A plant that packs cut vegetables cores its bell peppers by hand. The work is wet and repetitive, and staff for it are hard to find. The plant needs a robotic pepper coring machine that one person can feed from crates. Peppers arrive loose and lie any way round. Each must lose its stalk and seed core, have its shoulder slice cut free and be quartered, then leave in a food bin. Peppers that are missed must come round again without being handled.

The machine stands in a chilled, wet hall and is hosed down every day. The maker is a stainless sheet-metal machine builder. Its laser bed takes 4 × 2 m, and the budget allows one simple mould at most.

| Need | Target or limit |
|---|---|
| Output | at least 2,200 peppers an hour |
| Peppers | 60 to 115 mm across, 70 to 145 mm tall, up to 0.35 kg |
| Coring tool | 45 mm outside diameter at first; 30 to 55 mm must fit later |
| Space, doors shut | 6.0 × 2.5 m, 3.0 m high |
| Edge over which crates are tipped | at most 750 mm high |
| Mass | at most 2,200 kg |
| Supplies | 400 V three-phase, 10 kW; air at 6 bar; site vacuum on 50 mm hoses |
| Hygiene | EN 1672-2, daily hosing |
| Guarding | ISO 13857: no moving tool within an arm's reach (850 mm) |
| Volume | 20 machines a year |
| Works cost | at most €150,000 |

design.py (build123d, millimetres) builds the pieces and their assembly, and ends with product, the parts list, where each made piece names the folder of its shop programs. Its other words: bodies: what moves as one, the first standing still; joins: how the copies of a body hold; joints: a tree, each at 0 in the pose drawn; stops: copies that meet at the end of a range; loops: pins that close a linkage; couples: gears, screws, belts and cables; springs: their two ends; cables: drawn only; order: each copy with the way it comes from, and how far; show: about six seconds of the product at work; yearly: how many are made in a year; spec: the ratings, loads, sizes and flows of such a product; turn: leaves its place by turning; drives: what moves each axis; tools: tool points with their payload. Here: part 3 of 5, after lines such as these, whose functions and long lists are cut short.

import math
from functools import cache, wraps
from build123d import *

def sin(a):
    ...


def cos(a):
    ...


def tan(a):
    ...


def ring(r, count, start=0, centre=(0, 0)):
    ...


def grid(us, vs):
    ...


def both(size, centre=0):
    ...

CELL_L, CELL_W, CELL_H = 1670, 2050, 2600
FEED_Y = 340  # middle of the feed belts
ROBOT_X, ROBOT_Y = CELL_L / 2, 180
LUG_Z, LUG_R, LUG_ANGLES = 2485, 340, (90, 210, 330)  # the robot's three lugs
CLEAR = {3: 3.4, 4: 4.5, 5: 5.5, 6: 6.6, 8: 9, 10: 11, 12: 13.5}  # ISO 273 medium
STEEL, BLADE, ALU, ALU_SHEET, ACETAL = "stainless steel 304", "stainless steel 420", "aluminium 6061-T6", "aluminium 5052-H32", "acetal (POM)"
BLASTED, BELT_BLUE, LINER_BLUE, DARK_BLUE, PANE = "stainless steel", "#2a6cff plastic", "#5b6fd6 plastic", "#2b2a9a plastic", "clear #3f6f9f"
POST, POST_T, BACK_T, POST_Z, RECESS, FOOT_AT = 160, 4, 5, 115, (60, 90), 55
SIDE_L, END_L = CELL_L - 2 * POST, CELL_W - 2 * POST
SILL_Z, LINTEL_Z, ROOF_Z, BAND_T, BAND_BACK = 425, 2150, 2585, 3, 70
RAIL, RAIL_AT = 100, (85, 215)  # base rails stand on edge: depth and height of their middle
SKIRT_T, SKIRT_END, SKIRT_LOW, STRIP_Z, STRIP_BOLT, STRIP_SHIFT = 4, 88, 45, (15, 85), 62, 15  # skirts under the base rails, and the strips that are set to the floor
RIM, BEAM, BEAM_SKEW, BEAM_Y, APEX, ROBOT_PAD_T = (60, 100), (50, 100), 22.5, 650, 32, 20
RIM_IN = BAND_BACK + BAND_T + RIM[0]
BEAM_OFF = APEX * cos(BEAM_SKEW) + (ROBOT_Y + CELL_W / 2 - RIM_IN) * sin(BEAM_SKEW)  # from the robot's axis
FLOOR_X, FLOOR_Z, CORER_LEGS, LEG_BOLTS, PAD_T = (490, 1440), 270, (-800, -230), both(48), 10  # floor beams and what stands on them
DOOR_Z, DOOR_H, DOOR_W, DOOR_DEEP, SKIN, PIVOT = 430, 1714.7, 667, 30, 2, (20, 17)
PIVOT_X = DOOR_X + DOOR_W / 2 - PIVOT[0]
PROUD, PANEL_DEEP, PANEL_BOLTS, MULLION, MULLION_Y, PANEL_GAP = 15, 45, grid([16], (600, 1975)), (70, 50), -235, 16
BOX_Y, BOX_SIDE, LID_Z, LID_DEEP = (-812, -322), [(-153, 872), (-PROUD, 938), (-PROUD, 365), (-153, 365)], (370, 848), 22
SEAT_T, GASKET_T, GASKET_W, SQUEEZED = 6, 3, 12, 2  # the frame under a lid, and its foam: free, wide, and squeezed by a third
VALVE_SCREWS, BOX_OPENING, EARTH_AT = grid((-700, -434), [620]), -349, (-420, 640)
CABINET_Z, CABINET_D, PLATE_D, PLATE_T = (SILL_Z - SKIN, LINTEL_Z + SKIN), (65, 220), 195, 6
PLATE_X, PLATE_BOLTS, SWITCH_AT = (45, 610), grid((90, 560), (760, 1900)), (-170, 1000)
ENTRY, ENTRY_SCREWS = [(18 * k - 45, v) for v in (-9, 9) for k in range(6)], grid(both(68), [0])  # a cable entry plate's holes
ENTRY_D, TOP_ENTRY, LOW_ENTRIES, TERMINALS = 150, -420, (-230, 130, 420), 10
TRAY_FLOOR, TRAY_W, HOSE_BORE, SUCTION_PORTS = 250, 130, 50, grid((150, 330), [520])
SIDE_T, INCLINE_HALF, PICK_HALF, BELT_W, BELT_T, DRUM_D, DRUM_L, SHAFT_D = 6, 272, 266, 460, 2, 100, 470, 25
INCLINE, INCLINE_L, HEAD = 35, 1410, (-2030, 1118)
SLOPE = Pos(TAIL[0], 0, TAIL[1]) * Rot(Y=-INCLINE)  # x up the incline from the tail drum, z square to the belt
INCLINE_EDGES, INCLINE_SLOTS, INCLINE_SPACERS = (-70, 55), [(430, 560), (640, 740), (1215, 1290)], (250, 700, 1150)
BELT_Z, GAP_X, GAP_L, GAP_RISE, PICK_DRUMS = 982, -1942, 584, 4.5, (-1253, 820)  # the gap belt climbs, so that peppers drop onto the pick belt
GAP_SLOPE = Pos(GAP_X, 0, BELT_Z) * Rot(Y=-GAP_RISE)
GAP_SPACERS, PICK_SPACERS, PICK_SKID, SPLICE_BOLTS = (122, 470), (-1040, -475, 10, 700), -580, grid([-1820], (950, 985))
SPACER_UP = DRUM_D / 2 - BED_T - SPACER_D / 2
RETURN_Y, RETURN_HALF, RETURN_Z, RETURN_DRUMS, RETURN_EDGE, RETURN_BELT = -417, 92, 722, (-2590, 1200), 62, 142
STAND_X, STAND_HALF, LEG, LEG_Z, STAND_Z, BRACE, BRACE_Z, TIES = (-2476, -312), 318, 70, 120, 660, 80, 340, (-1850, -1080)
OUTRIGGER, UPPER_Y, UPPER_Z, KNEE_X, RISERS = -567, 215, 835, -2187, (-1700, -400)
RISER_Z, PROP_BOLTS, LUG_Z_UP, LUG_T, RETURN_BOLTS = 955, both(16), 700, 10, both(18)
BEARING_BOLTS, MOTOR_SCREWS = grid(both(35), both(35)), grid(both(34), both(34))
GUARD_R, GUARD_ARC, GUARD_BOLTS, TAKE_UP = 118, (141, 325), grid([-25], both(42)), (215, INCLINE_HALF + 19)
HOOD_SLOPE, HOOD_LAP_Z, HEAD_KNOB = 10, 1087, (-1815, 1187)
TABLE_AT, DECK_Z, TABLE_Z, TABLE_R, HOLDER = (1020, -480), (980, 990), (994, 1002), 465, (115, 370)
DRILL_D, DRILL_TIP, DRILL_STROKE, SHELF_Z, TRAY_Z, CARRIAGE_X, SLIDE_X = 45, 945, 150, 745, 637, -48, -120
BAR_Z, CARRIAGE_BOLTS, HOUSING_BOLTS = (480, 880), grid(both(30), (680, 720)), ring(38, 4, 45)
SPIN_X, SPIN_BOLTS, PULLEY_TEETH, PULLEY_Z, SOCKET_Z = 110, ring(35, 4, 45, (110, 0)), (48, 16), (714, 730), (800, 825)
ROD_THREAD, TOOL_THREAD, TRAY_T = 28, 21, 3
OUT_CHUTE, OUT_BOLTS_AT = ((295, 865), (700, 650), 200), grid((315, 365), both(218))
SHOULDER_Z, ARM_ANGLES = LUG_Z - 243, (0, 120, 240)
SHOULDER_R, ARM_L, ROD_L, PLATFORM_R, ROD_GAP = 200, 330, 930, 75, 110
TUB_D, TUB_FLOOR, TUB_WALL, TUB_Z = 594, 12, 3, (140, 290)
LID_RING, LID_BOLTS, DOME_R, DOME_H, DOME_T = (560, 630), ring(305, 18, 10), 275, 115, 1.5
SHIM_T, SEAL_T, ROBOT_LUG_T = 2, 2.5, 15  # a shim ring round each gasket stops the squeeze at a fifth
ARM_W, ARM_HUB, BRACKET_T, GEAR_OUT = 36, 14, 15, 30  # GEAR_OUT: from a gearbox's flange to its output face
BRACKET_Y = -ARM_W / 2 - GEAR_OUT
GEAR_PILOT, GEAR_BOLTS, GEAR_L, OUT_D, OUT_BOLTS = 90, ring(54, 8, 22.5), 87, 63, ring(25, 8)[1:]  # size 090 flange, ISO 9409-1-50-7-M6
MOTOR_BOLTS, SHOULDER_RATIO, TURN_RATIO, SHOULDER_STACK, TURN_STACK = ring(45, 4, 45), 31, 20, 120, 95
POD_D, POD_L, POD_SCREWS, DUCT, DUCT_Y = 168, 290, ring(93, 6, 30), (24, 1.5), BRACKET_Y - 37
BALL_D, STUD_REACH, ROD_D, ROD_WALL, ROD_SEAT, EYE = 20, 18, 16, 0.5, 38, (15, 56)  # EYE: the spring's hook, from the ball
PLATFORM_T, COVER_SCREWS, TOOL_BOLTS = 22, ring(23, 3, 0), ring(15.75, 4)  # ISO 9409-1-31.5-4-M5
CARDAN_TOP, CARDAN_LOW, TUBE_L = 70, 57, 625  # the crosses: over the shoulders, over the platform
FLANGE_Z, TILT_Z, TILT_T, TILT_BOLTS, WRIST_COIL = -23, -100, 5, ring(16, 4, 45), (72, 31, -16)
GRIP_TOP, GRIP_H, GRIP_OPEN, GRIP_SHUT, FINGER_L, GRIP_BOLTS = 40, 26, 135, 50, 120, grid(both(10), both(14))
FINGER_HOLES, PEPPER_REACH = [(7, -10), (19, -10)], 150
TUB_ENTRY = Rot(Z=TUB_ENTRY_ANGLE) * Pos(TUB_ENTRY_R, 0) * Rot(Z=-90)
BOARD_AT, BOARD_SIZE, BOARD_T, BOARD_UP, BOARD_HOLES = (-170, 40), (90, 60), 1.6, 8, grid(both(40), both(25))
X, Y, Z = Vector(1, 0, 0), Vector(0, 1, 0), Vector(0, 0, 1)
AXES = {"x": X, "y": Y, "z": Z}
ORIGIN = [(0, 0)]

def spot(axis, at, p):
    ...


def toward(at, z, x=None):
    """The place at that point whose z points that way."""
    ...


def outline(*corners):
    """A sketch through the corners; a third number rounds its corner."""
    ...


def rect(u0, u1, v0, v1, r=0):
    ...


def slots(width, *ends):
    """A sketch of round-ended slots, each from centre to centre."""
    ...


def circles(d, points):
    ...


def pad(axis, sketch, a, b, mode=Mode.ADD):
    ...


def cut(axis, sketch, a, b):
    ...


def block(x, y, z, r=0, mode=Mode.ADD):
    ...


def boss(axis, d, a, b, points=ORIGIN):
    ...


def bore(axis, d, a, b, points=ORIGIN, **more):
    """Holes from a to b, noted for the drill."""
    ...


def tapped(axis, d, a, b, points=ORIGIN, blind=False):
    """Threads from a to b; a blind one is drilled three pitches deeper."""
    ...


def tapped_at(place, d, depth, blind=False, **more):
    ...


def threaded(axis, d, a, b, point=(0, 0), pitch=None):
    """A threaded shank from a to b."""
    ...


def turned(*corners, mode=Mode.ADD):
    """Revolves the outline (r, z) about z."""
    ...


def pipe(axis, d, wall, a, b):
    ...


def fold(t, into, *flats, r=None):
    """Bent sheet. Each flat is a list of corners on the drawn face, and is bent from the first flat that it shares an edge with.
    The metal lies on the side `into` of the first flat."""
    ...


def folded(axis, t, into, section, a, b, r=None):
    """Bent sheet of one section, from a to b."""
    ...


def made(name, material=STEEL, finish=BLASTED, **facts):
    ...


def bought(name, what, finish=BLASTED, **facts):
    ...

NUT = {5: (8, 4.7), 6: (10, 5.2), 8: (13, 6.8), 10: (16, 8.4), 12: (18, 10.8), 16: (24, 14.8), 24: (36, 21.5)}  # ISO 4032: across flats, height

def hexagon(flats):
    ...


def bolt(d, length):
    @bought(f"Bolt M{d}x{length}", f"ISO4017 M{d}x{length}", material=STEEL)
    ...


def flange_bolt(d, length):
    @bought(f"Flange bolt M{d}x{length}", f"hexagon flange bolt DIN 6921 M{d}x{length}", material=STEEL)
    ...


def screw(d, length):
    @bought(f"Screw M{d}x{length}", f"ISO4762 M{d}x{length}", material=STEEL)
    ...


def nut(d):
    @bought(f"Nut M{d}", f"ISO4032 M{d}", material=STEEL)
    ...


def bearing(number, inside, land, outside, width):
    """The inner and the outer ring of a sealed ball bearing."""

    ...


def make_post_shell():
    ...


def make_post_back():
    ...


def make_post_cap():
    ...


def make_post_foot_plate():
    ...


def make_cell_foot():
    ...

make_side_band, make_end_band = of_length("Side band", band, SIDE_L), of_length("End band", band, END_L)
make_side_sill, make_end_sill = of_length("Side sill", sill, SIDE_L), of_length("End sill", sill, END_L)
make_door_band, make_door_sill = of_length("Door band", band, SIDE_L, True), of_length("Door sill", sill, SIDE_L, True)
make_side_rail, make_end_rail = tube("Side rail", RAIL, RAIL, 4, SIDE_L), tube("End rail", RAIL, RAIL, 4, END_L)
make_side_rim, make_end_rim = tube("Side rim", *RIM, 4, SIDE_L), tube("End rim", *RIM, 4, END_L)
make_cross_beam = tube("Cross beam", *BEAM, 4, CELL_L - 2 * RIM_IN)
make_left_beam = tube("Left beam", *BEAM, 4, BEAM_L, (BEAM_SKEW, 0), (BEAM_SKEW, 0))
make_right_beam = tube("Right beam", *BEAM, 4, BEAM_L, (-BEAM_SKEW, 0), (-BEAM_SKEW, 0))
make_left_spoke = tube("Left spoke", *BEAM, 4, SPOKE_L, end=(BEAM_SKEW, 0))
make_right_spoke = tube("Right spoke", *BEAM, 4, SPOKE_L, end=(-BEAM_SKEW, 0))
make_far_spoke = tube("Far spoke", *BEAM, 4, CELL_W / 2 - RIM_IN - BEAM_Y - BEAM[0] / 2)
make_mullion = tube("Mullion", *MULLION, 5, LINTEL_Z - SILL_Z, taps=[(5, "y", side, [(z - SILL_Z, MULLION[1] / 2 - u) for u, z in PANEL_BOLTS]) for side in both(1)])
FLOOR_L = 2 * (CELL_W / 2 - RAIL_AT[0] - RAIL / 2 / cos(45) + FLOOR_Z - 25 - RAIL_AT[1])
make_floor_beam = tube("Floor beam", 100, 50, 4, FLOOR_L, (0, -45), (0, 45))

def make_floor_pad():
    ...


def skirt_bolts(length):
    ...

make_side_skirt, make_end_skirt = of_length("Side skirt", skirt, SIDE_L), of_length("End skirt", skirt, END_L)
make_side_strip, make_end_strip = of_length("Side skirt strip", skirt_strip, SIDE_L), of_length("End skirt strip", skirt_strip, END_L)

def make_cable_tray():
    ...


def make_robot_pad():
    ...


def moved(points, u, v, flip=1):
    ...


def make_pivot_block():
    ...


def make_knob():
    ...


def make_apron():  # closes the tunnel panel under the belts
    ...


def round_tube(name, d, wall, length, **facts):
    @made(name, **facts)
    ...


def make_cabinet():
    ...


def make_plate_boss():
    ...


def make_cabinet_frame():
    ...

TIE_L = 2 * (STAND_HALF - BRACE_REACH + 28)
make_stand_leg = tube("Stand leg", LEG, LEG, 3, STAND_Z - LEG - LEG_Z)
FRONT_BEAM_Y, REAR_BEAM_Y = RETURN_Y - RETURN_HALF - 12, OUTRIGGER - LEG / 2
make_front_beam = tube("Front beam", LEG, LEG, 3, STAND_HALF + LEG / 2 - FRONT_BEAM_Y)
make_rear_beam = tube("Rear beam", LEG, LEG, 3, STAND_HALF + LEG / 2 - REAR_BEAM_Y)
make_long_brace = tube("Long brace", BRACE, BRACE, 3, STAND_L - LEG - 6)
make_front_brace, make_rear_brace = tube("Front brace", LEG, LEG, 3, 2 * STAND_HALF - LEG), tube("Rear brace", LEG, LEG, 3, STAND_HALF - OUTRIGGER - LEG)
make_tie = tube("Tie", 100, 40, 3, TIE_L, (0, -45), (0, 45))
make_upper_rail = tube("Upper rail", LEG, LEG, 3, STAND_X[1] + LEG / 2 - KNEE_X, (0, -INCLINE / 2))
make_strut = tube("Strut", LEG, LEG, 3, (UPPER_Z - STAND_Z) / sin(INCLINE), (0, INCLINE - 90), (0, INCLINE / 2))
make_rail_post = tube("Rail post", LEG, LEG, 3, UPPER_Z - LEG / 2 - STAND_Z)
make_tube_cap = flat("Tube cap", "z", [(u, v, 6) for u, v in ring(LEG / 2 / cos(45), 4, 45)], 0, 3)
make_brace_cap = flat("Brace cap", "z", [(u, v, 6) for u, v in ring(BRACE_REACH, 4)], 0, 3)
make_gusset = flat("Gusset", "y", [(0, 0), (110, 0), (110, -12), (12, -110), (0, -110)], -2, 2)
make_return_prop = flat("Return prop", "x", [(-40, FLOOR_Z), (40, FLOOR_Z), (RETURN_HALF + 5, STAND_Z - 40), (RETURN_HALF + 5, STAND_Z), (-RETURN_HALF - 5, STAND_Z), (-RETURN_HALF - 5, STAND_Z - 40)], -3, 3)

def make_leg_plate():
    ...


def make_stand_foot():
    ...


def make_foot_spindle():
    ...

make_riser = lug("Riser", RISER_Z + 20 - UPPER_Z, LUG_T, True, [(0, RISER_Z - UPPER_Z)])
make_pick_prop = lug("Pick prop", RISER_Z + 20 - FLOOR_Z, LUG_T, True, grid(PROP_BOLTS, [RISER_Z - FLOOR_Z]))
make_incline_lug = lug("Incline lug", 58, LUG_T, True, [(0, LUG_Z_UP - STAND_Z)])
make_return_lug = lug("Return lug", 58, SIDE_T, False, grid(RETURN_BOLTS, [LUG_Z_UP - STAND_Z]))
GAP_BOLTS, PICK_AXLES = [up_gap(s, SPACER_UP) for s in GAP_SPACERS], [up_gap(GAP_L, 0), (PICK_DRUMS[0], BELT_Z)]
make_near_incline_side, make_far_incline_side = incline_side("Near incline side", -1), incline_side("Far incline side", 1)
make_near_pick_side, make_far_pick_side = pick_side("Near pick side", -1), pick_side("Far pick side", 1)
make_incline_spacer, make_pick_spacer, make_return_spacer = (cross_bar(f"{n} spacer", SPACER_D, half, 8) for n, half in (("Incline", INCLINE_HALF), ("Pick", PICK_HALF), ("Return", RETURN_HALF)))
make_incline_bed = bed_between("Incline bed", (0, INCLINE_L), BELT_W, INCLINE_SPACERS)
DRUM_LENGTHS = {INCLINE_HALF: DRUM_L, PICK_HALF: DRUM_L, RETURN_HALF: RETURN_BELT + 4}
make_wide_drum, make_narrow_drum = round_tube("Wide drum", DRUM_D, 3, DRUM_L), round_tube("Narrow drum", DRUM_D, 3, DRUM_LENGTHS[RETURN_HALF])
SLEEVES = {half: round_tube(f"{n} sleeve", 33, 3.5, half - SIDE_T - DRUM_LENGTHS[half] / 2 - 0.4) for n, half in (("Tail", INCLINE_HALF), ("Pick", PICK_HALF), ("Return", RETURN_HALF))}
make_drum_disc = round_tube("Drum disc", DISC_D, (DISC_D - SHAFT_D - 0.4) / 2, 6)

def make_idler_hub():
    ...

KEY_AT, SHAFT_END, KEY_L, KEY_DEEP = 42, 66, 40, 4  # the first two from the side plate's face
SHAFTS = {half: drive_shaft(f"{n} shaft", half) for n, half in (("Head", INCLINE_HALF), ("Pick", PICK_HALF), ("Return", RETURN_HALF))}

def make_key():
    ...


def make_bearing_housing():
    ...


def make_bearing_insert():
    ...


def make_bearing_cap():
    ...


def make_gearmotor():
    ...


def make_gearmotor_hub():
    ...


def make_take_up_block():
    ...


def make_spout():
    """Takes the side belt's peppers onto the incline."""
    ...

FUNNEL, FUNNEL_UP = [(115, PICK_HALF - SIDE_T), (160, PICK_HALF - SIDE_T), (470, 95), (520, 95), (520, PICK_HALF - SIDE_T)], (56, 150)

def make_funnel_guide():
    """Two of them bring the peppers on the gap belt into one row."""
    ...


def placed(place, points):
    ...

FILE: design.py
@made("Product chute")
def make_product_chute():
    (x0, z0), (x1, z1), w = OUT_CHUTE
    top = DECK_Z[0] - SKIN
    walls = [[(x0, s * w, z0), (x1, s * w, z1), (x1, s * w, z1 + 60), (385, s * w, top - 20), (385, s * w, top), (x0, s * w, top)] for s in both(1)]
    flanges = [[(x0, s * w, top), (385, s * w, top), (385, s * (w + 32), top), (x0, s * (w + 32), top)] for s in both(1)]
    with BuildPart() as p:
        fold(SKIN, Z, [(x0, -w, z0), (x1, -w, z1), (x1, w, z1), (x0, w, z0)], *walls, *flanges)
        bore("z", CLEAR[6], top, top + SKIN, OUT_BOLTS_AT)
    return p.part


# ---- Drill units, about the drill's axis
SLIDE = "servo actuator: ball screw slide 150 mm, lead 10, 400 V 400 W, brake, encoder, home switch, wipers"
CARRIAGE_Z = (SHELF_Z - 100, SHELF_Z - 10)


@bought("Drill slide", SLIDE, "anodised aluminium", grams=4800)
def make_drill_slide():
    face = CARRIAGE_X - 12
    with BuildPart() as p:
        block((SLIDE_X, face), both(32), (450, 920), 4)
        block((SLIDE_X + 2, face - 2), both(28), (310, 450), 8)  # motor
        block((face - 2, face + 16), both(11), (325, 350), 3)  # sockets
        cut("z", outline((face, -10.05), (face - 9.95, -10.05), (face - 9.95, -20.05), (face - 24.05, -20.05), (face - 24.05, 20.05), (face - 9.95, 20.05), (face - 9.95, 10.05), (face, 10.05)), CARRIAGE_Z[0], CARRIAGE_Z[1] + DRILL_STROKE)
        tapped("x", 6, SLIDE_X, SLIDE_X + 14, grid(both(20), BAR_Z))
    return p.part


@bought("Drill carriage", SLIDE, grams=700)
def make_drill_carriage():
    face = CARRIAGE_X - 12
    with BuildPart() as p:
        block((face + 0.5, CARRIAGE_X), both(38), CARRIAGE_Z)
        block((face - 10, face + 0.5), both(10), CARRIAGE_Z)
        block((face - 24, face - 10), both(20), CARRIAGE_Z)
        tapped("x", 6, CARRIAGE_X, face + 0.5, CARRIAGE_BOLTS)
    return p.part


@made("Drill bracket")
def make_drill_bracket():
    with BuildPart() as p:
        folded("y", 5, -Z, [(SPIN_X + 40, SHELF_Z), (CARRIAGE_X, SHELF_Z), (CARRIAGE_X, 665)], -46, 46, r=6.5)
        bore("z", 60, SHELF_Z, SHELF_Z - 5)
        bore("z", 30, SHELF_Z, SHELF_Z - 5, [(SPIN_X, 0)])
        bore("z", CLEAR[5], SHELF_Z, SHELF_Z - 5, HOUSING_BOLTS, drilled=True)
        cut("z", slots(CLEAR[5], *[grid(both(3, x), [y]) for x, y in SPIN_BOLTS]), SHELF_Z, SHELF_Z - 5)  # the motor slides to tension the belt
        bore("x", CLEAR[6], CARRIAGE_X, CARRIAGE_X + 5, CARRIAGE_BOLTS, drilled=True)
    return p.part


@made("Spigot bracket")
def make_spigot_bracket():
    """Comes off with two screws, so that the belt passes under the spindle."""
    x = CARRIAGE_X + 5
    with BuildPart() as p:
        folded("y", TRAY_T, X, [(x, 692), (x, TRAY_Z), (40, TRAY_Z)], -42, 42, r=4)
        bore("z", 50.4, TRAY_Z, TRAY_Z + TRAY_T)
        bore("x", CLEAR[6], x, x + TRAY_T, CARRIAGE_BOLTS[::2])
    return p.part


@made("Suction spigot")
def make_suction_spigot():
    """Its tail takes a suction hose of 50 bore."""
    with BuildPart() as p:
        turned((21, -45), (24, -45), (25, -43), (25, 0), (33, 0), (33, 30), (29.5, 30), (29, 29), (29, 22), (24, 22), (24, 8), (21, 5))
    return p.part


@bought("Suction seal", "shaft seal 45x58x7, FKM", "black rubber", material="rubber FKM", grams=12)
def make_suction_seal():
    with BuildPart() as p:
        turned((22.2, 3), (26, 5), (26, 0), (29.1, 0), (29.1, 7), (24, 7), (22.2, 4))
    return p.part


@made("Spindle housing", ALU, "anodised aluminium")
def make_spindle_housing():
    with BuildPart() as p:
        turned((33, 0), (43, 0), (43, 49), (42, 50), (30.5, 50), (30.5, 46), (32.5, 46), (32.5, 0.5))
        tapped("z", 5, 0, 12, HOUSING_BOLTS, blind=True)
    return p.part


make_bearing_spacer = round_tube("Bearing spacer", 64, 2, 32, material=ALU, finish="anodised aluminium")


@made("Spindle")
def make_spindle():
    low, seat = TRAY_Z + TRAY_T + 13, SHELF_Z + 46
    with BuildPart() as p:
        turned((20, low), (21.5, low), (22.5, low + 3), (22.5, 694), (24.5, 694), (25.005, 695), (25.005, seat), (27, seat), (27, seat + 6), (29, seat + 6), (29, SOCKET_Z[1] - 0.5), (28.5, SOCKET_Z[1]), (23, SOCKET_Z[1]), (22.53, SOCKET_Z[1] - 0.5), (22.53, SOCKET_Z[0]), (20, SOCKET_Z[0]))
        tapped("y", 6, -29, -21, [(0, sum(SOCKET_Z) / 2)])
    return p.part


@made("Drill", BLADE, "polished steel")
def make_drill():
    r, high = DRILL_D / 2, DRILL_TIP - SOCKET_Z[0]
    with BuildPart() as p:
        turned((r - 2.5, 0), (r - 0.5, 0), (r, 0.5), (r, high - 9), (r - 2.3, high), (r - 2.5, high))
    return p.part


SPIN_MOTOR = "brushless servo motor 48 V 300 W 3000 rpm, IP67"


@bought("Spindle motor", SPIN_MOTOR, "black paint", grams=1000)
def make_spindle_motor():
    with BuildPart() as p:
        block(both(31), both(31), (0, 7), 5)
        boss("z", 58, 7, 74)
        block((26, 44), both(9), (48, 68), 3)  # socket
        bore("z", 11.1, 0, 8)
        bore("z", 30.4, 8, 62)
        bore("z", CLEAR[5], 7, 0, moved(SPIN_BOLTS, -SPIN_X, 0))
    return p.part


@bought("Spindle motor rotor", SPIN_MOTOR, grams=300)
def make_spindle_motor_rotor():
    with BuildPart() as p:
        boss("z", 30, 8.1, 61.9)
        boss("z", 11, -44, 8.1)
    return p.part


PULLEY_R = [teeth * 5 / math.tau - 0.57 for teeth in PULLEY_TEETH]  # HTD 5M, over the teeth


def pulley(name, k, shaft, hub):
    @bought(name, f"timing pulley HTD 5M-15, {PULLEY_TEETH[k]} teeth, bore {shaft}", "anodised aluminium")
    def make():
        with BuildPart() as p:
            boss("z", 2 * PULLEY_R[k], *PULLEY_Z)
            cut("z", circles(2.6, ring(PULLEY_R[k] - 0.6, PULLEY_TEETH[k])), *PULLEY_Z)
            boss("z", hub, PULLEY_Z[0] - 12, PULLEY_Z[0])
            boss("z", 2 * PULLEY_R[k] + 6, *both(0.6, (PULLEY_Z[1] + 0.6, PULLEY_Z[0] - 0.6)[k]))  # one flange each, on opposite sides
            if k == 0:
                boss("z", 54, PULLEY_Z[1], SHELF_Z)
            bore("z", shaft + 0.02, PULLEY_Z[0] - 12, SHELF_Z)
            tapped("y", 5, -hub / 2, 0.4 - shaft / 2 + 0.6, [(0, PULLEY_Z[0] - 6)])
        return p.part

    return make


make_spindle_pulley, make_motor_pulley = pulley("Spindle pulley", 0, 50, 66), pulley("Motor pulley", 1, 11, 23)


@bought("Drill belt", "toothed belt HTD 385-5M-15", "black rubber", material="rubber")
def make_drill_belt():
    with BuildPart() as p:
        pad("z", arm_outline(PULLEY_R[0] + 2, PULLEY_R[1] + 2, 0, SPIN_X), PULLEY_Z[0] + 0.5, PULLEY_Z[1] - 0.5)
        cut("z", arm_outline(*PULLEY_R, 0, SPIN_X), *PULLEY_Z)
    return p.part


# ---- Delta robot
def duct_places():
    return [(SHOULDER_R * cos(a) - DUCT_Y * sin(a), SHOULDER_R * sin(a) + DUCT_Y * cos(a)) for a in ARM_ANGLES]


@made("Tub floor")
def make_tub_floor():
    with BuildPart() as p:
        boss("z", TUB_D + 12, -TUB_FLOOR, 0)
        bore("z", GEAR_PILOT + 0.4, 0, -TUB_FLOOR)
        bore("z", CLEAR[6], 0, -TUB_FLOOR, GEAR_BOLTS, drilled=True)
        bore("z", DUCT[0], 0, -TUB_FLOOR, duct_places())
        cut("z", TUB_ENTRY * rect(*both(57), *both(20), 8), 0, -TUB_FLOOR)
        tapped("z", 5, 0, -TUB_FLOOR, placed(TUB_ENTRY, ENTRY_SCREWS))
        tapped("z", 3, 0, -7, moved(BOARD_HOLES, *BOARD_AT), blind=True)
    return p.part


@made("Brake board", "FR4", "green plastic")
def make_brake_board():
    with BuildPart() as p:
        block(both(BOARD_SIZE[0] / 2), both(BOARD_SIZE[1] / 2), (0, BOARD_T), 2)
        bore("z", 3.2, BOARD_T, 0, BOARD_HOLES)
    return p.part


@bought("Standoff", "hexagon standoff M3 x 8, male and female, stainless", grams=1.5)
def make_standoff():
    with BuildPart() as p:
        pad("z", hexagon(5.5), 0, BOARD_UP)
        threaded("z", 3, 0, -5)
        tapped("z", 3, BOARD_UP, 2)
    return p.part


@made("Tub wall")
def make_tub_wall():
    with BuildPart() as p:
        pipe("z", TUB_D, TUB_WALL, 0, TUB_Z[1] - TUB_Z[0])
    return p.part


@made("Lid ring")
def make_lid_ring():
    with BuildPart() as p:
        pipe("z", LID_RING[1], (LID_RING[1] - LID_RING[0]) / 2, 0, 8)
        tapped("z", 6, 8, 0, LID_BOLTS)
    return p.part


def sealing(word, gasket, shim, d, bolts):
    """A lid's gasket and its shim ring, each given by bore and outside."""

    @made(f"{word} shim")
    def make_shim():
        with BuildPart() as p:
            pipe("z", shim[1], (shim[1] - shim[0]) / 2, 0, SHIM_T)
            bore("z", CLEAR[d], SHIM_T, 0, bolts)
        return p.part

    return round_tube(f"{word} gasket", gasket[1], (gasket[1] - gasket[0]) / 2, SEAL_T, material="silicone", finish="#2a6cff rubber"), make_shim


make_lid_gasket, make_lid_shim = sealing("Lid", (574, 591.6), (592, LID_RING[1]), 6, LID_BOLTS)
make_pod_gasket, make_pod_shim = sealing("Pod", (162, 173.6), (174, 200), 5, POD_SCREWS)


def spun_cap(rim, r, h, t):
    """A flat rim and a spherical crown."""
    big = (r * r + h * h) / (2 * h)
    with BuildSketch(Plane.XZ, mode=Mode.PRIVATE) as s:
        with Locations((0, h - big)):
            Circle(big + t)
        with Locations((0, t / 2)):
            Rectangle(2 * rim, t)
        with Locations((0, h - big)):
            Circle(big, mode=Mode.SUBTRACT)
        Rectangle(rim, h + t, align=Align.MIN, mode=Mode.INTERSECT)
        fillet(s.vertices().sort_by_distance((r, 0, 0))[0], 5 * t)
        fillet(s.vertices().filter_by(lambda v: abs(v.Y - t) < 1e-6).sort_by(Axis.X)[0], 4 * t)
    revolve(s.sketch, Axis.Z)


@made("Dome")
def make_dome():
    with BuildPart() as p:
        spun_cap(LID_RING[1] / 2, DOME_R, DOME_H, DOME_T)
        bore("z", CLEAR[6], DOME_T, 0, LID_BOLTS)
    return p.part


@made("Lug")
def make_lug():
    with BuildPart() as p:
        pad("z", outline((280, -75), (LUG_R + 42, 0, 25), (280, 75)), 0, ROBOT_LUG_T)
        cut("z", circles(TUB_D, ORIGIN), 0, ROBOT_LUG_T)
        cut("z", slots(30, ((280, 76), (300, 76)), ((280, -76), (300, -76))), 0, ROBOT_LUG_T)
        tapped("z", 12, ROBOT_LUG_T, 0, [(LUG_R, 0)])
    return p.part


make_lug_sleeve = round_tube("Lug sleeve", 30, 8, ROOF_Z - LUG_Z - ROBOT_LUG_T)


@made("Shoulder bracket")
def make_shoulder_bracket():
    top, r = TUB_Z[0] - TUB_FLOOR, POD_D / 2 + 8
    with BuildPart() as p:
        boss("z", 2 * r, 0, BRACKET_T)
        block(both(70), (0, top), (0, BRACKET_T))
        bore("z", GEAR_PILOT, BRACKET_T, 0, seat=True)
        bore("z", CLEAR[6], BRACKET_T, 0, GEAR_BOLTS, drilled=True)
    return p.part


@made("Pod")
def make_pod():
    with BuildPart() as p:
        pipe("y", POD_D, SKIN, 0, -POD_L)
        bore("z", DUCT[0], POD_D / 2, POD_D / 2 - 6, [(0, DUCT_Y - BRACKET_Y)])
    return p.part


@made("Duct")
def make_duct():
    with BuildPart() as p:
        pipe("z", *DUCT, 0, TUB_Z[0] - POD_D / 2 + 6)
    return p.part


@made("Pod ring")
def make_pod_ring():
    with BuildPart() as p:
        pipe("z", 200, 25, 0, 6)
        tapped("z", 5, 6, 0, POD_SCREWS)
    return p.part


@made("Pod lid")
def make_pod_lid():
    with BuildPart() as p:
        spun_cap(100, 76, 24, DOME_T)
        bore("z", CLEAR[5], DOME_T, 0, POD_SCREWS)
    return p.part


def gearbox(name, ratio):
    """Case, output flange and input of a planetary gearbox. Its flange lies on z = 0, the output toward +z."""
    what = f"planetary gearbox size 090, {ratio}:1, flange output, food-grade grease"

    @bought(f"{name} gearbox case", what, grams=2300)
    def case():
        with BuildPart() as p:
            turned((OUT_D / 2 + 0.1, 7), (GEAR_PILOT / 2 - 0.5, 7), (GEAR_PILOT / 2 - 0.02, 6.5), (GEAR_PILOT / 2 - 0.02, 0), (60, 0), (60, -12), (45, -12), (45, -70), (15.1, -70), (15.1, -33), (OUT_D / 2 + 0.1, -33))
            block(both(42), both(42), (-GEAR_L, -70), 6)
            bore("z", 30.2, -GEAR_L, -70)
            tapped("z", 6, 0, -12, GEAR_BOLTS)
            tapped("z", 6, -GEAR_L, -GEAR_L + 14, MOTOR_BOLTS)
        return p.part

    @bought(f"{name} gearbox output", what, grams=1100)
    def output():
        with BuildPart() as p:
            turned((0, -32.9), (OUT_D / 2, -32.9), (OUT_D / 2, GEAR_OUT - 1), (OUT_D / 2 - 1, GEAR_OUT), (0, GEAR_OUT))
            tapped("z", 6, GEAR_OUT, GEAR_OUT - 14, OUT_BOLTS)
            bore("z", 6, GEAR_OUT, GEAR_OUT - 8, [(25, 0)])
        return p.part

    @bought(f"{name} gearbox input", what, grams=250)
    def sun():
        with BuildPart() as p:
            boss("z", 30, -33, -GEAR_L + 0.1)
            bore("z", 19, -GEAR_L, -GEAR_L + 36)
        return p.part

    return case, output, sun


def servo(name, watts, stack, grams):
    """Stator, rotor, brake and encoder of an 80 mm servo. Its flange lies on z = 0, the shaft toward +z."""
    what = f"servo motor 400 V {watts} W 3000 rpm, 24 V brake, absolute encoder"

    @bought(f"{name} stator", what, "black paint", grams=grams)
    def stator():
        with BuildPart() as p:
            block(both(40), both(40), (-10, 0), 6)
            boss("z", 76, -10, -stack)
            block(both(12), (34, 62), (-stack, 26 - stack), 3)  # power and brake socket
            bore("z", 19.2, 0, -stack)
            bore("z", 46, -14.9, 9.9 - stack)
            bore("z", CLEAR[6], 0, -10, MOTOR_BOLTS)
        return p.part

    @bought(f"{name} rotor", what, grams=grams // 3)
    def rotor():
        with BuildPart() as p:
            boss("z", 19, 35, -stack - 55)
            boss("z", 45, -15, 10 - stack)
        return p.part

    @bought(f"{name} brake", what, "dark grey paint", grams=600)
    def brake():
        with BuildPart() as p:
            pipe("z", 76, 28.4, -stack, -stack - 40)
        return p.part

    @bought(f"{name} encoder", what, "black plastic", grams=150)
    def encoder():
        with BuildPart() as p:
            boss("z", 70, -stack - 40, -stack - 68)
            block((30, 58), both(9), (-stack - 66, -stack - 44), 3)  # signal socket
            bore("z", 19.2, -stack - 40, -stack - 56)
        return p.part

    return stator, rotor, brake, encoder


SHOULDER_GEARBOX, SHOULDER_SERVO = gearbox("Shoulder", SHOULDER_RATIO), servo("Shoulder", 1000, SHOULDER_STACK, 2400)
TURN_GEARBOX, TURN_SERVO = gearbox("Turn", TURN_RATIO), servo("Turn", 750, TURN_STACK, 1900)


@bought("Shoulder seal", "shaft seal 63x90x8, FKM", "black rubber", material="rubber FKM", grams=40)
def make_shoulder_seal():
    with BuildPart() as p:
        turned((OUT_D / 2 - 0.3, 4), (40, 6), (40, 0), (GEAR_PILOT / 2 + 0.1, 0), (GEAR_PILOT / 2 + 0.1, 8), (OUT_D / 2 + 2, 8), (OUT_D / 2 - 0.3, 5))
    return p.part


def arm_outline(hub, tip, x0=0, x1=ARM_L):
    lean = math.degrees(math.asin((hub - tip) / (x1 - x0)))
    with BuildSketch(mode=Mode.PRIVATE) as s:
        Polygon(*[(x + r * sin(lean), side * r * cos(lean)) for x, r, side in ((x0, hub, -1), (x1, tip, -1), (x1, tip, 1), (x0, hub, 1))], align=None)
        for x, r in ((x0, hub), (x1, tip)):
            with Locations((x, 0)):
                Circle(r)
    return s.sketch


@made("Upper arm", ALU, "anodised aluminium")
def make_upper_arm():
    with BuildPart() as p:
        pad("z", arm_outline(38, 17), 0, ARM_W)
        cut("z", circles(66, ORIGIN), ARM_HUB, ARM_W)
        for x0, r0, x1, r1 in ((70, 28, 130, 24), (181, 21, 212, 19), (254, 16, 290, 14)):
            cut("z", arm_outline(r0, r1, x0, x1), 0, ARM_W)
        bore("z", CLEAR[6], ARM_HUB, 0, OUT_BOLTS)
        bore("z", 6, ARM_HUB, 0, [(25, 0)], ream=True)
        bore("z", 20, ARM_W, 0, [(ARM_L, 0)], ream=True)
        tapped("x", 5, ARM_L + 17, ARM_L + 9.5, [(0, ARM_W / 2)])
    return p.part


@made("Elbow bar")
def make_elbow_bar():
    half = ROD_GAP / 2 - STUD_REACH
    with BuildPart() as p:
        turned((0, -half), (8.5, -half), (9, 0.5 - half), (9, -ARM_W / 2 - 1), (10.02, -ARM_W / 2), (10.02, ARM_W / 2), (11, ARM_W / 2), (11, ARM_W / 2 + 3), (9, ARM_W / 2 + 3), (9, half - 0.5), (8.5, half), (0, half))
        for end in both(half):
            tapped("z", 10, end, end - math.copysign(18, end), blind=True)
    return p.part


@bought("Ball stud", "ball stud 20 x M10, hardened stainless", grams=48)
def make_ball_stud():
    with BuildPart() as p:
        Sphere(BALL_D / 2)
        boss("z", 9, 0, -STUD_REACH)
        pad("z", hexagon(14), 5 - STUD_REACH, -STUD_REACH)
        threaded("z", 10, -STUD_REACH, -STUD_REACH - 15)
    return p.part


@made("Rod")
def make_rod():
    with BuildPart() as p:
        pipe("z", ROD_D, ROD_WALL, ROD_SEAT, ROD_L - ROD_SEAT)
    return p.part


@made("Rod end", "PA12", "white plastic")
def make_rod_end():
    with BuildPart() as p:
        boss("y", 33, -2, 16)
        fillet(p.edges().sort_by(Axis.Y)[-1], 3)
        pad("x", outline((-2, 10), (13, 10), (7, ROD_SEAT), (-7, ROD_SEAT), (-2, 24)), -7, 7)
        turned((0, ROD_SEAT - 8), (6, ROD_SEAT - 8), (10.5, ROD_SEAT - 2), (10.5, ROD_SEAT + 32), (0, ROD_SEAT + 32))
        pad("x", rect(-EYE[0] - 4, -6, EYE[1] - 6, EYE[1] + 6, 2), -2.5, 2.5)
        bore("x", 3, -3, 3, [(-EYE[0], EYE[1])])
        bore("z", ROD_D + 0.2, ROD_SEAT + 32, ROD_SEAT)
        bore("y", 26.1, -2, 12)
        bore("y", 27.1, 9.4, 12)  # the cup's bead snaps in here
    return p.part


@made("Cup", ACETAL, BELT_BLUE)
def make_cup():
    with BuildPart() as p:
        turned((13, -2), (13, 9.5), (13.4, 9.6), (13.4, 10.2), (12.4, 12), (5, 12), (5, -2))
        Sphere(BALL_D / 2 + 0.03, mode=Mode.SUBTRACT)
    return p.part


@made("Rod spring")
def make_rod_spring():
    with BuildPart() as p:
        pipe("z", 12, 1.6, 0, ROD_GAP - 2 * EYE[0] - 8)
    return p.part


@made("Platform", ALU, "anodised aluminium")
def make_platform():
    half, tip = ROD_GAP / 2 - STUD_REACH, PLATFORM_R + 11
    lobe = [(half / tan(60), -half, 9), (tip, -half, 3), (tip, half, 3)]
    swung = lambda points, a: [(x * cos(a) - y * sin(a), x * sin(a) + y * cos(a), r) for x, y, r in points]
    with BuildPart() as p:
        pad("z", outline(*[c for a in ARM_ANGLES for c in swung(lobe, a)]), *both(PLATFORM_T / 2))
        for a in ARM_ANGLES:
            cut("z", Rot(Z=a) * rect(32, PLATFORM_R - 11, 6 - half, half - 6, 7), *both(PLATFORM_T / 2))
        cut("z", circles(28, ORIGIN), *both(PLATFORM_T / 2))
        bore("z", 32, PLATFORM_T / 2, PLATFORM_T / 2 - 14, seat=True)
        tapped("z", 4, PLATFORM_T / 2, PLATFORM_T / 2 - 10, COVER_SCREWS, blind=True)
        for a, side in grid(ARM_ANGLES, both(1)):
            tapped_at(Rot(Z=a) * toward((PLATFORM_R, side * half, 0), Y * side), 10, 18, blind=True)
    return p.part


@made("Bearing cover")
def make_bearing_cover():
    with BuildPart() as p:
        pipe("z", 58, 15, 0, 2)
        bore("z", CLEAR[4], 2, 0, COVER_SCREWS)
    return p.part


@made("Tool flange")
def make_tool_flange():
    top = PLATFORM_T / 2
    with BuildPart() as p:
        turned((0, FLANGE_Z + 3), (10, FLANGE_Z + 3), (10, FLANGE_Z), (21.5, FLANGE_Z), (22, FLANGE_Z + 0.5), (22, -top - 2), (11.5, -top - 2), (11.5, top - 14), (10.005, top - 14), (10.005, top - 1), (9.5, top - 0.5), (7, top - 0.5), (7, top + 19.5), (6.5, top + 20), (0, top + 20))
        tapped("z", 5, FLANGE_Z, -top - 2, TOOL_BOLTS)
        bore("z", 5, FLANGE_Z, -top - 2, ring(15.75, 1, 45), ream=True)
        bore("y", 4, -7, 7, [(0, top + 11)], ream=True)
    return p.part


CARDAN = "telescopic cardan shaft 25 N m, stainless, with needle crosses"


def fork(pin, z, up):
    """Two ears about the pin's axis at z, on a hub that begins 20 further along `up`."""
    boss("z", 26, z + up * 20, z + up * 26)
    for a, b in ((-12.5, -9), (9, 12.5)):
        pad(pin, slots(10, ((0, z), (0, z + up * 20))), a, b)
    bore(pin, 5.05, -13, 13, [(0, z)])


@bought("Spring pin", "spring pin ISO 8752 4 x 24, stainless", grams=1.4)
def make_spring_pin():
    with BuildPart() as p:
        pipe("z", 4.04, 0.8, 0, 24)
    return p.part


@bought("Cardan head", CARDAN, grams=220)
def make_cardan_head():
    with BuildPart() as p:
        fork("x", 0, 1)
        boss("z", 26, 26, 32)
        boss("z", OUT_D, 32, 40)
        bore("z", CLEAR[6], 32, 40, OUT_BOLTS[::2])
    return p.part


@bought("Cardan cross", CARDAN, grams=15)
def make_cardan_cross():
    with BuildPart() as p:
        Sphere(5)
        for axis in "xy":
            boss(axis, 5, -12.5, 12.5)
            boss(axis, 6.4, -8.95, 8.95)
    return p.part


@bought("Cardan tube", CARDAN, grams=370)
def make_cardan_tube():
    with BuildPart() as p:
        fork("y", 0, -1)
        boss("z", 22, -26, -TUBE_L)
        boss("z", 30, 50 - TUBE_L, -TUBE_L)
        cut("z", rect(-6.05, 6.05, -6.05, 6.05), -26, -TUBE_L)
    return p.part


@bought("Cardan bar", CARDAN, grams=330)
def make_cardan_bar():
    with BuildPart() as p:
        fork("y", 0, 1)
        block(both(6), both(6), (26, TUBE_L))
    return p.part


@bought("Cardan foot", CARDAN, grams=70)
def make_cardan_foot():
    low = PLATFORM_T / 2 - CARDAN_LOW
    with BuildPart() as p:
        fork("x", 0, -1)
        boss("z", 23.5, -26, low)
        bore("z", 14.03, low, low + 21)
        bore("y", 4, -13, 13, [(0, low + 11)])
    return p.part


@made("Tilt bracket", ALU_SHEET, "anodised aluminium")
def make_tilt_bracket():
    """Hangs the tilt axis so low that the tallest pepper stands upright under the rod ends."""
    back = -34 - TILT_T
    with BuildPart() as p:
        folded("x", TILT_T, -Z, [(26, FLANGE_Z), (back, FLANGE_Z), (back, TILT_Z - 25)], -25, 25, r=6.5)
        bore("z", CLEAR[5], FLANGE_Z, FLANGE_Z - TILT_T, TOOL_BOLTS, drilled=True)
        bore("z", 5, FLANGE_Z, FLANGE_Z - TILT_T, ring(15.75, 1, 45), ream=True)
        bore("y", CLEAR[4], back, -34, [(u, TILT_Z + v) for u, v in TILT_BOLTS])
        bore("y", 14, back, -34, [(0, TILT_Z)])
    return p.part


TILT_SERVO = "sealed servo actuator 48 V 100 W 5000 rpm, strain wave 50:1, brake, encoder"


@bought("Tilt servo case", TILT_SERVO, "dark grey paint", grams=480)
def make_tilt_servo_case():
    with BuildPart() as p:
        boss("y", 56, -34, 27)
        boss("y", 12, -46, -34)  # plug
        bore("y", 44.1, 27, 17)
        tapped("y", 4, -34, -24, TILT_BOLTS)
    return p.part


@bought("Tilt servo output", TILT_SERVO, grams=90)
def make_tilt_servo_output():
    with BuildPart() as p:
        boss("y", 44, 17.05, 30)
        tapped("y", 4, 30, 20, TILT_BOLTS)
    return p.part

@made("Tilt arm", ALU_SHEET, "anodised aluminium")
def make_tilt_arm():
    with BuildPart() as p:
        folded("x", 4, Z, [(-24, -GRIP_TOP), (34, -GRIP_TOP), (34, 20)], -20, 20, r=5)
        bore("y", CLEAR[4], 34, 30, TILT_BOLTS)
        bore("z", CLEAR[4], -GRIP_TOP, 4 - GRIP_TOP, GRIP_BOLTS)
    return p.part


GRIPPER = "pneumatic cylinder, parallel gripper with rack, 2 x 42.5 stroke, 30 N"


@bought("Gripper body", GRIPPER, "anodised aluminium", grams=340)
def make_gripper_body():
    with BuildPart() as p:
        block(both(17), both(84), (-GRIP_H, 0), 4)
        for side in both(1):
            cut("y", outline((-5.05, -GRIP_H), (5.05, -GRIP_H), (5.05, -20.05), (10.05, -20.05), (10.05, -12.95), (-10.05, -12.95), (-10.05, -20.05), (-5.05, -20.05)), side * 1.5, side * 80)
        tapped("z", 4, 0, -9, GRIP_BOLTS)
        boss("z", 9, 0, 10, grid([0], (50, 66)))  # air ports
    return p.part


@bought("Gripper jaw", GRIPPER, grams=45)
def make_gripper_jaw():
    """From the finger's inner face, under the body."""
    with BuildPart() as p:
        pad("y", outline((-5, -1), (5, -1), (5, 6), (10, 6), (10, 13), (-10, 13), (-10, 6), (-5, 6)), 1.5 - GRIP_SHUT / 2, 80 - GRIP_OPEN / 2)
        block((-18, 12), (-10, 26), (-3, -0.2))
        block((-18, -12), (0, 26), (-18, -3))
        tapped("x", 4, -12, -18, FINGER_HOLES)
    return p.part


def finger_back(z):
    return 26 - 20 * (-z - 18) / (FINGER_L - 18)


@made("Finger", "silicone", "#2a4fd0 rubber")
def make_finger():
    with BuildPart() as p:
        pad("z", outline((0, -3, 1), (26, -3, 1), (26, -18), (6, -FINGER_L, 2), (0, -FINGER_L, 2)), -12, 12)
        for z in range(-21, -85, -12):
            cut("z", outline((3, z, 1), (finger_back(z) - 3, z, 1), (finger_back(z - 9) - 3, z - 9, 1), (3, z - 9, 1)), -12, 12)
        bore("z", 6, 12, -12, FINGER_HOLES)
    return p.part


make_finger_sleeve = round_tube("Finger sleeve", 6, 0.8, 24)


@made("Finger plate")
def make_finger_plate():
    """Clamps the finger, and backs it down to the pepper's middle."""
    high, low = [(finger_back(z) + 2, z, 0) for z in (-20, -86)]
    with BuildPart() as p:
        fold(1.5, Z, [(1, -3.5, 0), (25, -3.5, 0), (25, -16, 0), high, low, (5, -86, 0), (12, -20, 0), (1, -17, 0)], [high, low, (*low[:2], -22), (*high[:2], -22)])
        bore("z", CLEAR[4], 1.5, 0, FINGER_HOLES)
    return p.part


# ---- Where each copy stands, what it moves with, how it is joined, and the order of assembly
AT, BODIES, JOINS, ORDER = {}, {"frame": []}, [], []
JOINTS, STOPS, LOOPS, COUPLES, SPRINGS, DRIVES, CABLES = [], [], [], [], [], [], []


class Station:
    """Fits pieces in a frame of its own. Each call is a step of the assembly: `way` is where the piece comes from."""

    def __init__(self, frame=Location(), body="frame", steps=ORDER, approach=()):
        self.frame, self.body, self.steps, self.approach = frame, body, steps, approach

    def at(self, place=Location(), body=None):
        return Station(self.frame * place, body or self.body, self.steps, self.approach)

    def through(self, *moves):
        """Pieces reach this station from the open by these moves, listed from the inside out in the cell's axes."""
        return Station(self.frame, self.body, self.steps, moves)

    def aside(self, place=Location(), body=None):
        return Station(self.frame * place, body or self.body, [])

    def point(self, *p):
        return (self.frame * Pos(*p)).position

    def way(self, v):
        return self.point(v) - self.point(0, 0, 0)

    def copy(self, make, place=Location(), body=None, **joins):
        AT.setdefault(make.name, []).append(self.frame * place)
        name = f"{make.name}-{len(AT[make.name])}"
        BODIES.setdefault(body or self.body, []).append(name)
        JOINS.extend([name, other, kind] for kind, others in joins.items() for other in ([others] if isinstance(others, str) else others))
        return name

    def step(self, names, way=Z, travel=60, **more):
        path = [*(map(self.way, way) if isinstance(way, list) else [self.way(way).normalized() * travel]), *self.approach]
        moves = {"path": path} if len(path) > 1 else {"from": path[0].normalized(), "travel": path[0].length}
        self.steps.append({"put": list(names), **(more or moves)})
        return names

    def put(self, make, place=Location(), way=Z, travel=60, body=None, **joins):
        return self.step([self.copy(make, place, body, **joins)], way, travel)[0]

    def unit(self, parts, place=Location(), way=Z, travel=60):
        """The parts of one bought unit, each with the body that carries it."""
        return self.step([self.copy(make, place, body) for make, body in parts], way, travel)

    def fit(self, group, name, way=Z, travel=100):
        self.steps.append({"group": name, "steps": group.steps})
        self.step(["@" + name], way, travel)

    def screws(self, make, side, at, points, body=None, travel=None, singly=False):
        """Screws whose heads bear at `at` and look toward that side, such as "-y"."""
        way = AXES[side[1]] * (1 if side[0] == "+" else -1)
        names = [self.copy(make, toward(spot(side[1], at, p), way), body) for p in points]
        for batch in [[name] for name in names] if singly else [names]:
            self.step(batch, way, travel or int(make.name.rpartition("x")[2]) + 2)

    def nuts(self, side, at, points):
        """M5 nuts, for a slot or a sheet that is too thin for a thread."""
        self.screws(nut(5), side, at, points, travel=15)

    def joint(self, name, kind, on, at, axis, span=None, **more):
        JOINTS.append({"name": name, "type": kind, "on": on, "moves": name, "at": self.point(at), "axis": self.way(axis), **({"range": span} if span else {}), **more})

    def via(self, *points, body=None):
        """Corners of a cable's way, each with the body that carries it."""
        return [(body or self.body, self.point(p)) for p in points]


def drive(joint, by, rated, peak, speed, brake=False):
    DRIVES.append({"joint": joint, "by": list(by), "rated": rated, "peak": peak, "speed": speed, "brake": brake})


shop = Station()


# ---- Cell frame, TIG welded in a jig. A wall's x runs along it, its y inward
CORNERS = [shop.at(Pos(x, y) * Rot(Z=90 * k)) for k, (x, y) in enumerate([(0, -CELL_W / 2), (CELL_L, -CELL_W / 2), (CELL_L, CELL_W / 2), (0, CELL_W / 2)])]
near, rear, far, front = WALLS = [shop.at(Pos(x, y) * Rot(Z=90 * k)) for k, (x, y) in enumerate([(CELL_L / 2, -CELL_W / 2), (CELL_L, 0), (CELL_L / 2, CELL_W / 2), (0, 0)])]
posts, rails, rims, sills, bands = [], [], [], [], []
for corner in CORNERS:
    s = corner.at(Pos(Z=POST_Z))
    plate = s.put(make_post_foot_plate)
    posts.append(s.put(make_post_back, weld=plate))
    shell = s.put(make_post_shell, way=-X - Y, travel=200, weld=[plate, posts[-1]])
    corner.put(make_post_cap, Pos(Z=CELL_H - POST_T), weld=[shell, posts[-1]])
for k, wall in enumerate(WALLS):
    ends, length = [posts[k], posts[(k + 1) % 4]], (SIDE_L, END_L)[k % 2]
    rails.append(wall.put((make_side_rail, make_end_rail)[k % 2], Pos(-length / 2, *RAIL_AT) * Rot(X=45), -Y, 250, weld=ends))
    wall.put((make_side_skirt, make_end_skirt)[k % 2], Pos(0, RAIL_AT[0]), -Z, weld=[rails[-1], *ends])
    rims.append(wall.put((make_side_rim, make_end_rim)[k % 2], Pos(-length / 2, RIM_IN - RIM[0] / 2, ROOF_Z - RIM[1] / 2), Z, 200, weld=ends))
floor_beams = [shop.put(make_floor_beam, Pos(x, -FLOOR_L / 2, FLOOR_Z - 25) * Rot(Z=90), Z, 150, weld=[rails[0], rails[2]]) for x in FLOOR_X]
for (x, beam), y in grid(zip(FLOOR_X, floor_beams), CORER_LEGS):
    shop.put(make_floor_pad, Pos(x, y, FLOOR_Z), weld=beam)
for u in LOW_ENTRIES[:2]:
    shop.put(make_cable_tray, Pos(CELL_L / 2 - u, 0, TRAY_FLOOR), Z, 150, weld=[rails[0], rails[2]])
s = far.aside()
cabinet = s.put(make_cabinet, Pos(0, CABINET_D[1], CABINET_Z[0]) * Rot(Z=180))
PLATE_BOSSES = PLATE_BOLTS + moved(PLATE_BOLTS, 0, 0, -1)
for x, z in PLATE_BOSSES + [EARTH_AT]:
    s.put(make_plate_boss, toward((x, PLATE_D + PLATE_T, z), Y), -Y, 250, weld=cabinet)
far.fit(s, "cabinet", -Y, 300)
JOINS.extend([cabinet, post, "weld"] for post in posts[2:])
for k, wall in enumerate(WALLS):
    ends = [posts[k], posts[(k + 1) % 4]]
    for ledges, makes, z, up, more in ((sills, (make_door_sill, make_end_sill, make_side_sill), SILL_Z, -1, []), (bands, (make_door_band, make_end_band, make_side_band), LINTEL_Z, 1, [rims[k]])):
        s = wall.aside(Pos(Z=z))
        ledges.append(s.put(makes[(0, 1, 2, 1)[k]], weld=ends + more))
        for x in both(PIVOT_X) * (wall is near):
            s.put(make_pivot_block, toward((x, PIVOT[1], up * BAND_T), Z * up, X), Y, weld=ledges[-1])
        wall.fit(s, ledges[-1].lower(), -Y, 150) if wall is near else wall.step(ledges[-1:], -Y, 150)
cabinet_frame = far.put(make_cabinet_frame, Pos(0, LID_DEEP + SQUEEZED), -Y, weld=[sills[2], bands[2], *posts[2:]])
roof = shop.at(Pos(Z=ROOF_Z - BEAM[1] / 2))
beams = [roof.put(make_cross_beam, Pos(RIM_IN, BEAM_Y), Z, 150, weld=[rims[1], rims[3]])]
roof.put(make_far_spoke, Pos(ROBOT_X, BEAM_Y + BEAM[0] / 2) * Rot(Z=90), Z, 150, weld=[beams[0], rims[2]])
for side, beam, spoke, rim in ((-1, make_left_beam, make_left_spoke, rims[3]), (1, make_right_beam, make_right_spoke, rims[1])):
    beams.append(roof.put(beam, Pos(ROBOT_X + side * APEX, RIM_IN - CELL_W / 2) * Rot(Z=90 - side * BEAM_SKEW), Z, 150, weld=[beams[0], rims[0]]))
    roof.put(spoke, Pos(ROBOT_X, ROBOT_Y) * Rot(Z=270 + side * (90 - BEAM_SKEW)) * Pos(BEAM_OFF + BEAM[0] / 2, 0), Z, 150, weld=[beams[-1], rim])
for a, beam in zip(LUG_ANGLES, beams):
    shop.put(make_robot_pad, Pos(ROBOT_X, ROBOT_Y, ROOF_Z) * Rot(Z=a), weld=beam)
for wall, k, x in ((front, 3, -MULLION_Y), (rear, 1, 0)):
    wall.put(make_mullion, toward((x, MULLION[1] / 2, SILL_Z), -Y, Z), -Y, 150, weld=[sills[k], bands[k]])
front.put(make_apron, way=-Y, weld=sills[3])
for corner in CORNERS:
    corner.put(make_cell_foot, Pos(FOOT_AT, FOOT_AT), -Z, 200)
    corner.put(nut(24), Pos(FOOT_AT, FOOT_AT, POST_Z), Z, 160)
for k, wall in enumerate(WALLS):
    wall.put((make_side_strip, make_end_strip)[k % 2], Pos(0, RAIL_AT[0] - SKIRT_T / 2), -Y)
    wall.screws(flange_bolt(5, 10), "-y", RAIL_AT[0] - SKIRT_T / 2 - SKIN, skirt_bolts((SIDE_L, END_L)[k % 2]))


# ---- Stand, TIG welded
feed = shop.at(Pos(0, FEED_Y))
UPRIGHT = Rot(Y=-90)
for side in both(1):
    feed.put(make_pick_prop, Pos(FLOOR_X[0], side * (PICK_HALF - SIDE_T - LUG_T / 2) - LUG_T / 2, FLOOR_Z), weld=floor_beams[0])
feed.put(make_return_prop, Pos(FLOOR_X[0], RETURN_Y), travel=250, weld=floor_beams[0])
stand, legs, cross, braces = feed.aside(), {}, {}, []
FEET = grid(STAND_X[:1], both(STAND_HALF)) + grid(STAND_X[1:], (OUTRIGGER, STAND_HALF))
for x, make, y0 in zip(STAND_X, (make_front_beam, make_rear_beam), (FRONT_BEAM_Y, REAR_BEAM_Y)):
    cross[x] = stand.put(make, Pos(x, y0, STAND_Z - LEG / 2) * Rot(Z=90))
    for y, side in ((y0, -1), (STAND_HALF + LEG / 2, 1)):
        stand.put(make_tube_cap, toward((x, y, STAND_Z - LEG / 2), Y * side, X), Y * side, weld=cross[x])
for x, y in FEET:
    legs[x, y] = stand.put(make_stand_leg, Pos(x, y, LEG_Z) * UPRIGHT, -Z, weld=cross[x])
    stand.put(make_leg_plate, Pos(x, y, LEG_Z), -Z, weld=legs[x, y])
for x, y, side in ((STAND_X[0], -STAND_HALF, 1), (STAND_X[0], -STAND_HALF, -1), (STAND_X[0], STAND_HALF, -1), (STAND_X[1], OUTRIGGER, 1)):
    stand.put(make_gusset, Pos(x, y + side * LEG / 2, STAND_Z - LEG) * Rot(Z=90 * side), X, 80, weld=[cross[x], legs[x, y]])
for make, a, b in ((make_front_brace, *FEET[:2]), (make_rear_brace, *FEET[2:])):
    rear_brace = stand.put(make, Pos(a[0], a[1] + LEG / 2, BRACE_Z) * Rot(Z=90), X, 100, weld=[legs[a], legs[b]])
for y in both(STAND_HALF):
    s = stand.at(Pos(0, y, BRACE_Z))
    caps = [s.put(make_brace_cap, toward((x + way * LEG / 2, 0, 0), X * way, Y), X * way, 20, weld=legs.get((x, y), rear_brace)) for x, way in zip(STAND_X, (1, -1))]
    braces.append(s.put(make_long_brace, Pos(STAND_X[0] + LEG / 2 + 3, 0) * Rot(X=45), -Z, 400, weld=caps))
for x in TIES:
    stand.put(make_tie, Pos(x, -TIE_L / 2, BRACE_Z + 28) * Rot(Z=90), Z, 100, weld=braces)
for side in both(1):
    y = side * UPPER_Y
    post = stand.put(make_rail_post, Pos(STAND_X[1], y, STAND_Z) * UPRIGHT, weld=cross[STAND_X[1]])
    strut = stand.put(make_strut, Pos(KNEE_X - (UPPER_Z - STAND_Z) / tan(INCLINE), y, STAND_Z) * Rot(Y=-INCLINE), weld=cross[STAND_X[0]])
    rail = stand.put(make_upper_rail, Pos(KNEE_X, y, UPPER_Z), Z + X, weld=[post, strut])
    stand.put(make_tube_cap, toward((STAND_X[1] + LEG / 2, y, UPPER_Z), X, Y), X, weld=rail)
    for x in RISERS:
        stand.put(make_riser, Pos(x, side * (PICK_HALF - SIDE_T - LUG_T / 2) - LUG_T / 2, UPPER_Z), Y * side, weld=rail)
    stand.put(make_incline_lug, Pos(STAND_X[0], side * (INCLINE_HALF - SIDE_T - LUG_T / 2) - LUG_T / 2, STAND_Z), weld=cross[STAND_X[0]])
for x in STAND_X:
    stand.put(make_return_lug, Pos(x, RETURN_Y - RETURN_HALF - SIDE_T, STAND_Z), weld=cross[x])
for x, y in FEET:
    stand.put(nut(16), Pos(x, y, LEG_Z - 12 - NUT[16][1]), -Z, 30)
    stand.unit([(make_stand_foot, None), (make_foot_spindle, None)], Pos(x, y), -Z, 90)
feed.fit(stand, "stand", -X, 300)


# ---- Conveyors: each is built on its far side plate, the belt slid on, and the near side bolted to it
def plate_at(half, side):
    return Pos(0, side * (half - SIDE_T / 2) - SIDE_T / 2)


def across(x, z, y=0):
    return toward((x, y, z), Y, X)


def slider_bed(s, name, make, start, z, spacer, places):
    weldment = s.aside()
    sheet = weldment.put(make, Pos(start + 60, 0, z + DRUM_D / 2))
    for x in places:
        weldment.put(spacer, Pos(x, 0, z + SPACER_UP), -Z, weld=sheet)
    s.fit(weldment, f"{name} bed", -Y, 600)


def drive_drum(s, name, half, x, z, motor_side):
    """Gives the drum's tube and its shaft. The shaft's z points at the gearmotor."""
    length, drum = DRUM_LENGTHS[half], s.aside(toward((x, 0, z), Y * motor_side, X), name)
    shaft = drum.put(SHAFTS[half])
    discs = [drum.put(make_drum_disc, Pos(Z=side * (length / 2 - 6) - 3), Z * side, 200, weld=shaft) for side in both(1)]
    shell = drum.put(make_wide_drum if half > 100 else make_narrow_drum, Pos(Z=-length / 2), -Z, length + 120, weld=discs)
    s.fit(drum, f"{name} drum", -Y, 2 * half + 150)
    s.joint(name, "hinge", "frame", (x, 0, z), Y * motor_side)
    return shell, shaft


def idler(s, name, half, x, z, axle):
    length, body = DRUM_LENGTHS[half], f"{name} idler"
    drum = s.aside(across(x, z), body)
    shell = drum.put(make_wide_drum if half > 100 else make_narrow_drum, Pos(Z=-length / 2))
    inner, outer = bearing(6205, 25, 33.6, 52, 15)
    ends, rings = [drum.at(Rot(X=turn_) * Pos(Z=length / 2)) for turn_ in (0, 180)], []
    for end in ends:
        hub = end.put(make_idler_hub, travel=40, weld=shell)
        rings.append(end.unit([(inner, "frame"), (outer, body)], Pos(Z=-15), Z, 30))
        JOINS.append([rings[-1][1], hub, "press"])
    drum.put(axle, Rot(X=90), Z, 2 * half + 60, "frame", press=[pair[0] for pair in rings])  # a sliding fit between the sleeves
    for end in ends:
        end.put(SLEEVES[half], travel=100, body="frame")
    s.fit(drum, body, -Y, 2 * half + 150)
    s.joint(body, "hinge", "frame", (x, 0, z), Y)
    return shell


def belt_on(s, make, x, z, name, shells):
    COUPLES.append({"follows": f"{name} idler", "drive": name, "between": shells, "belt": s.put(make, Pos(x, 0, z), -Y, 600)})


def drum_ends(s, name, half, x, z, motor_side, shaft, lean=0):
    """The flange bearing on one side, the gearmotor on the other."""
    end = s.at(toward((x, -motor_side * half, z), Y * -motor_side, X))
    _, insert = end.unit([(make_bearing_housing, "frame"), (make_bearing_insert, name)])
    JOINS.append([insert, shaft, "press"])  # its two grub screws lock it on the shaft
    for u, v in BEARING_BOLTS:
        end.put(nut(10), Pos(u, v, -SIDE_T - NUT[10][1]), Vector(u, v), 60)
    end.screws(bolt(10, 30), "+z", 14, BEARING_BOLTS)
    end.put(make_bearing_cap)
    end = s.at(toward((x, motor_side * half, z), Y * motor_side, X))
    end.put(make_key, Pos(Z=KEY_AT), X, 20, name, press=shaft)
    by = end.step([end.copy(make_gearmotor, Rot(Z=lean)), end.copy(make_gearmotor_hub, body=name)], Z, 100)
    end.screws(screw(8, 20), "+z", SHAFT_END + 6, ORIGIN, name, 30)
    end.screws(screw(6, 90), "+z", 84, MOTOR_SCREWS)
    drive(name, by, 40, 70, 280)
    return end.at(Rot(Z=lean))


def side_bolts(s, side, half, make, points):
    s.screws(make, "+y" if side > 0 else "-y", side * half, points)


line = feed.aside()
slope, gap = line.at(SLOPE), line.at(GAP_SLOPE)
plates = {}
for side in both(1):
    plates[side] = s = line.aside()
    sheet = s.put(make_far_pick_side if side > 0 else make_near_pick_side, plate_at(PICK_HALF, side))
    s.at(GAP_SLOPE).put(make_funnel_guide, Pos(Z=sum(FUNNEL_UP) / 2) * Rot(X=90 - 90 * side), Y * -side, weld=sheet)
line.fit(plates[1], "far pick side")
PICK_BOLTS = GAP_BOLTS[1:] + grid(PICK_SPACERS, [BELT_Z + SPACER_UP])
heads = {}
for side in both(1):
    heads[side] = s = line.aside()
    sheet = s.put(make_far_incline_side if side > 0 else make_near_incline_side, plate_at(INCLINE_HALF, side))
    s.at(SLOPE).put(make_take_up_block, Pos(TAKE_UP[0], side * INCLINE_HALF) * Rot(X=90 - 90 * side), Y * side, weld=sheet)
    if side < 0:
        s.at(SLOPE).put(make_spout, weld=sheet)
    s.put(make_knob, toward((HEAD_KNOB[0], side * INCLINE_HALF, HEAD_KNOB[1]), Y * side), Y * side)
    s.screws(bolt(6, 16), "-y" if side > 0 else "+y", side * (INCLINE_HALF - SIDE_T), [HEAD_KNOB])
line.fit(heads[1], "far incline side", Y, 60)
slider_bed(slope, "incline", make_incline_bed, 0, 0, make_incline_spacer, INCLINE_SPACERS)
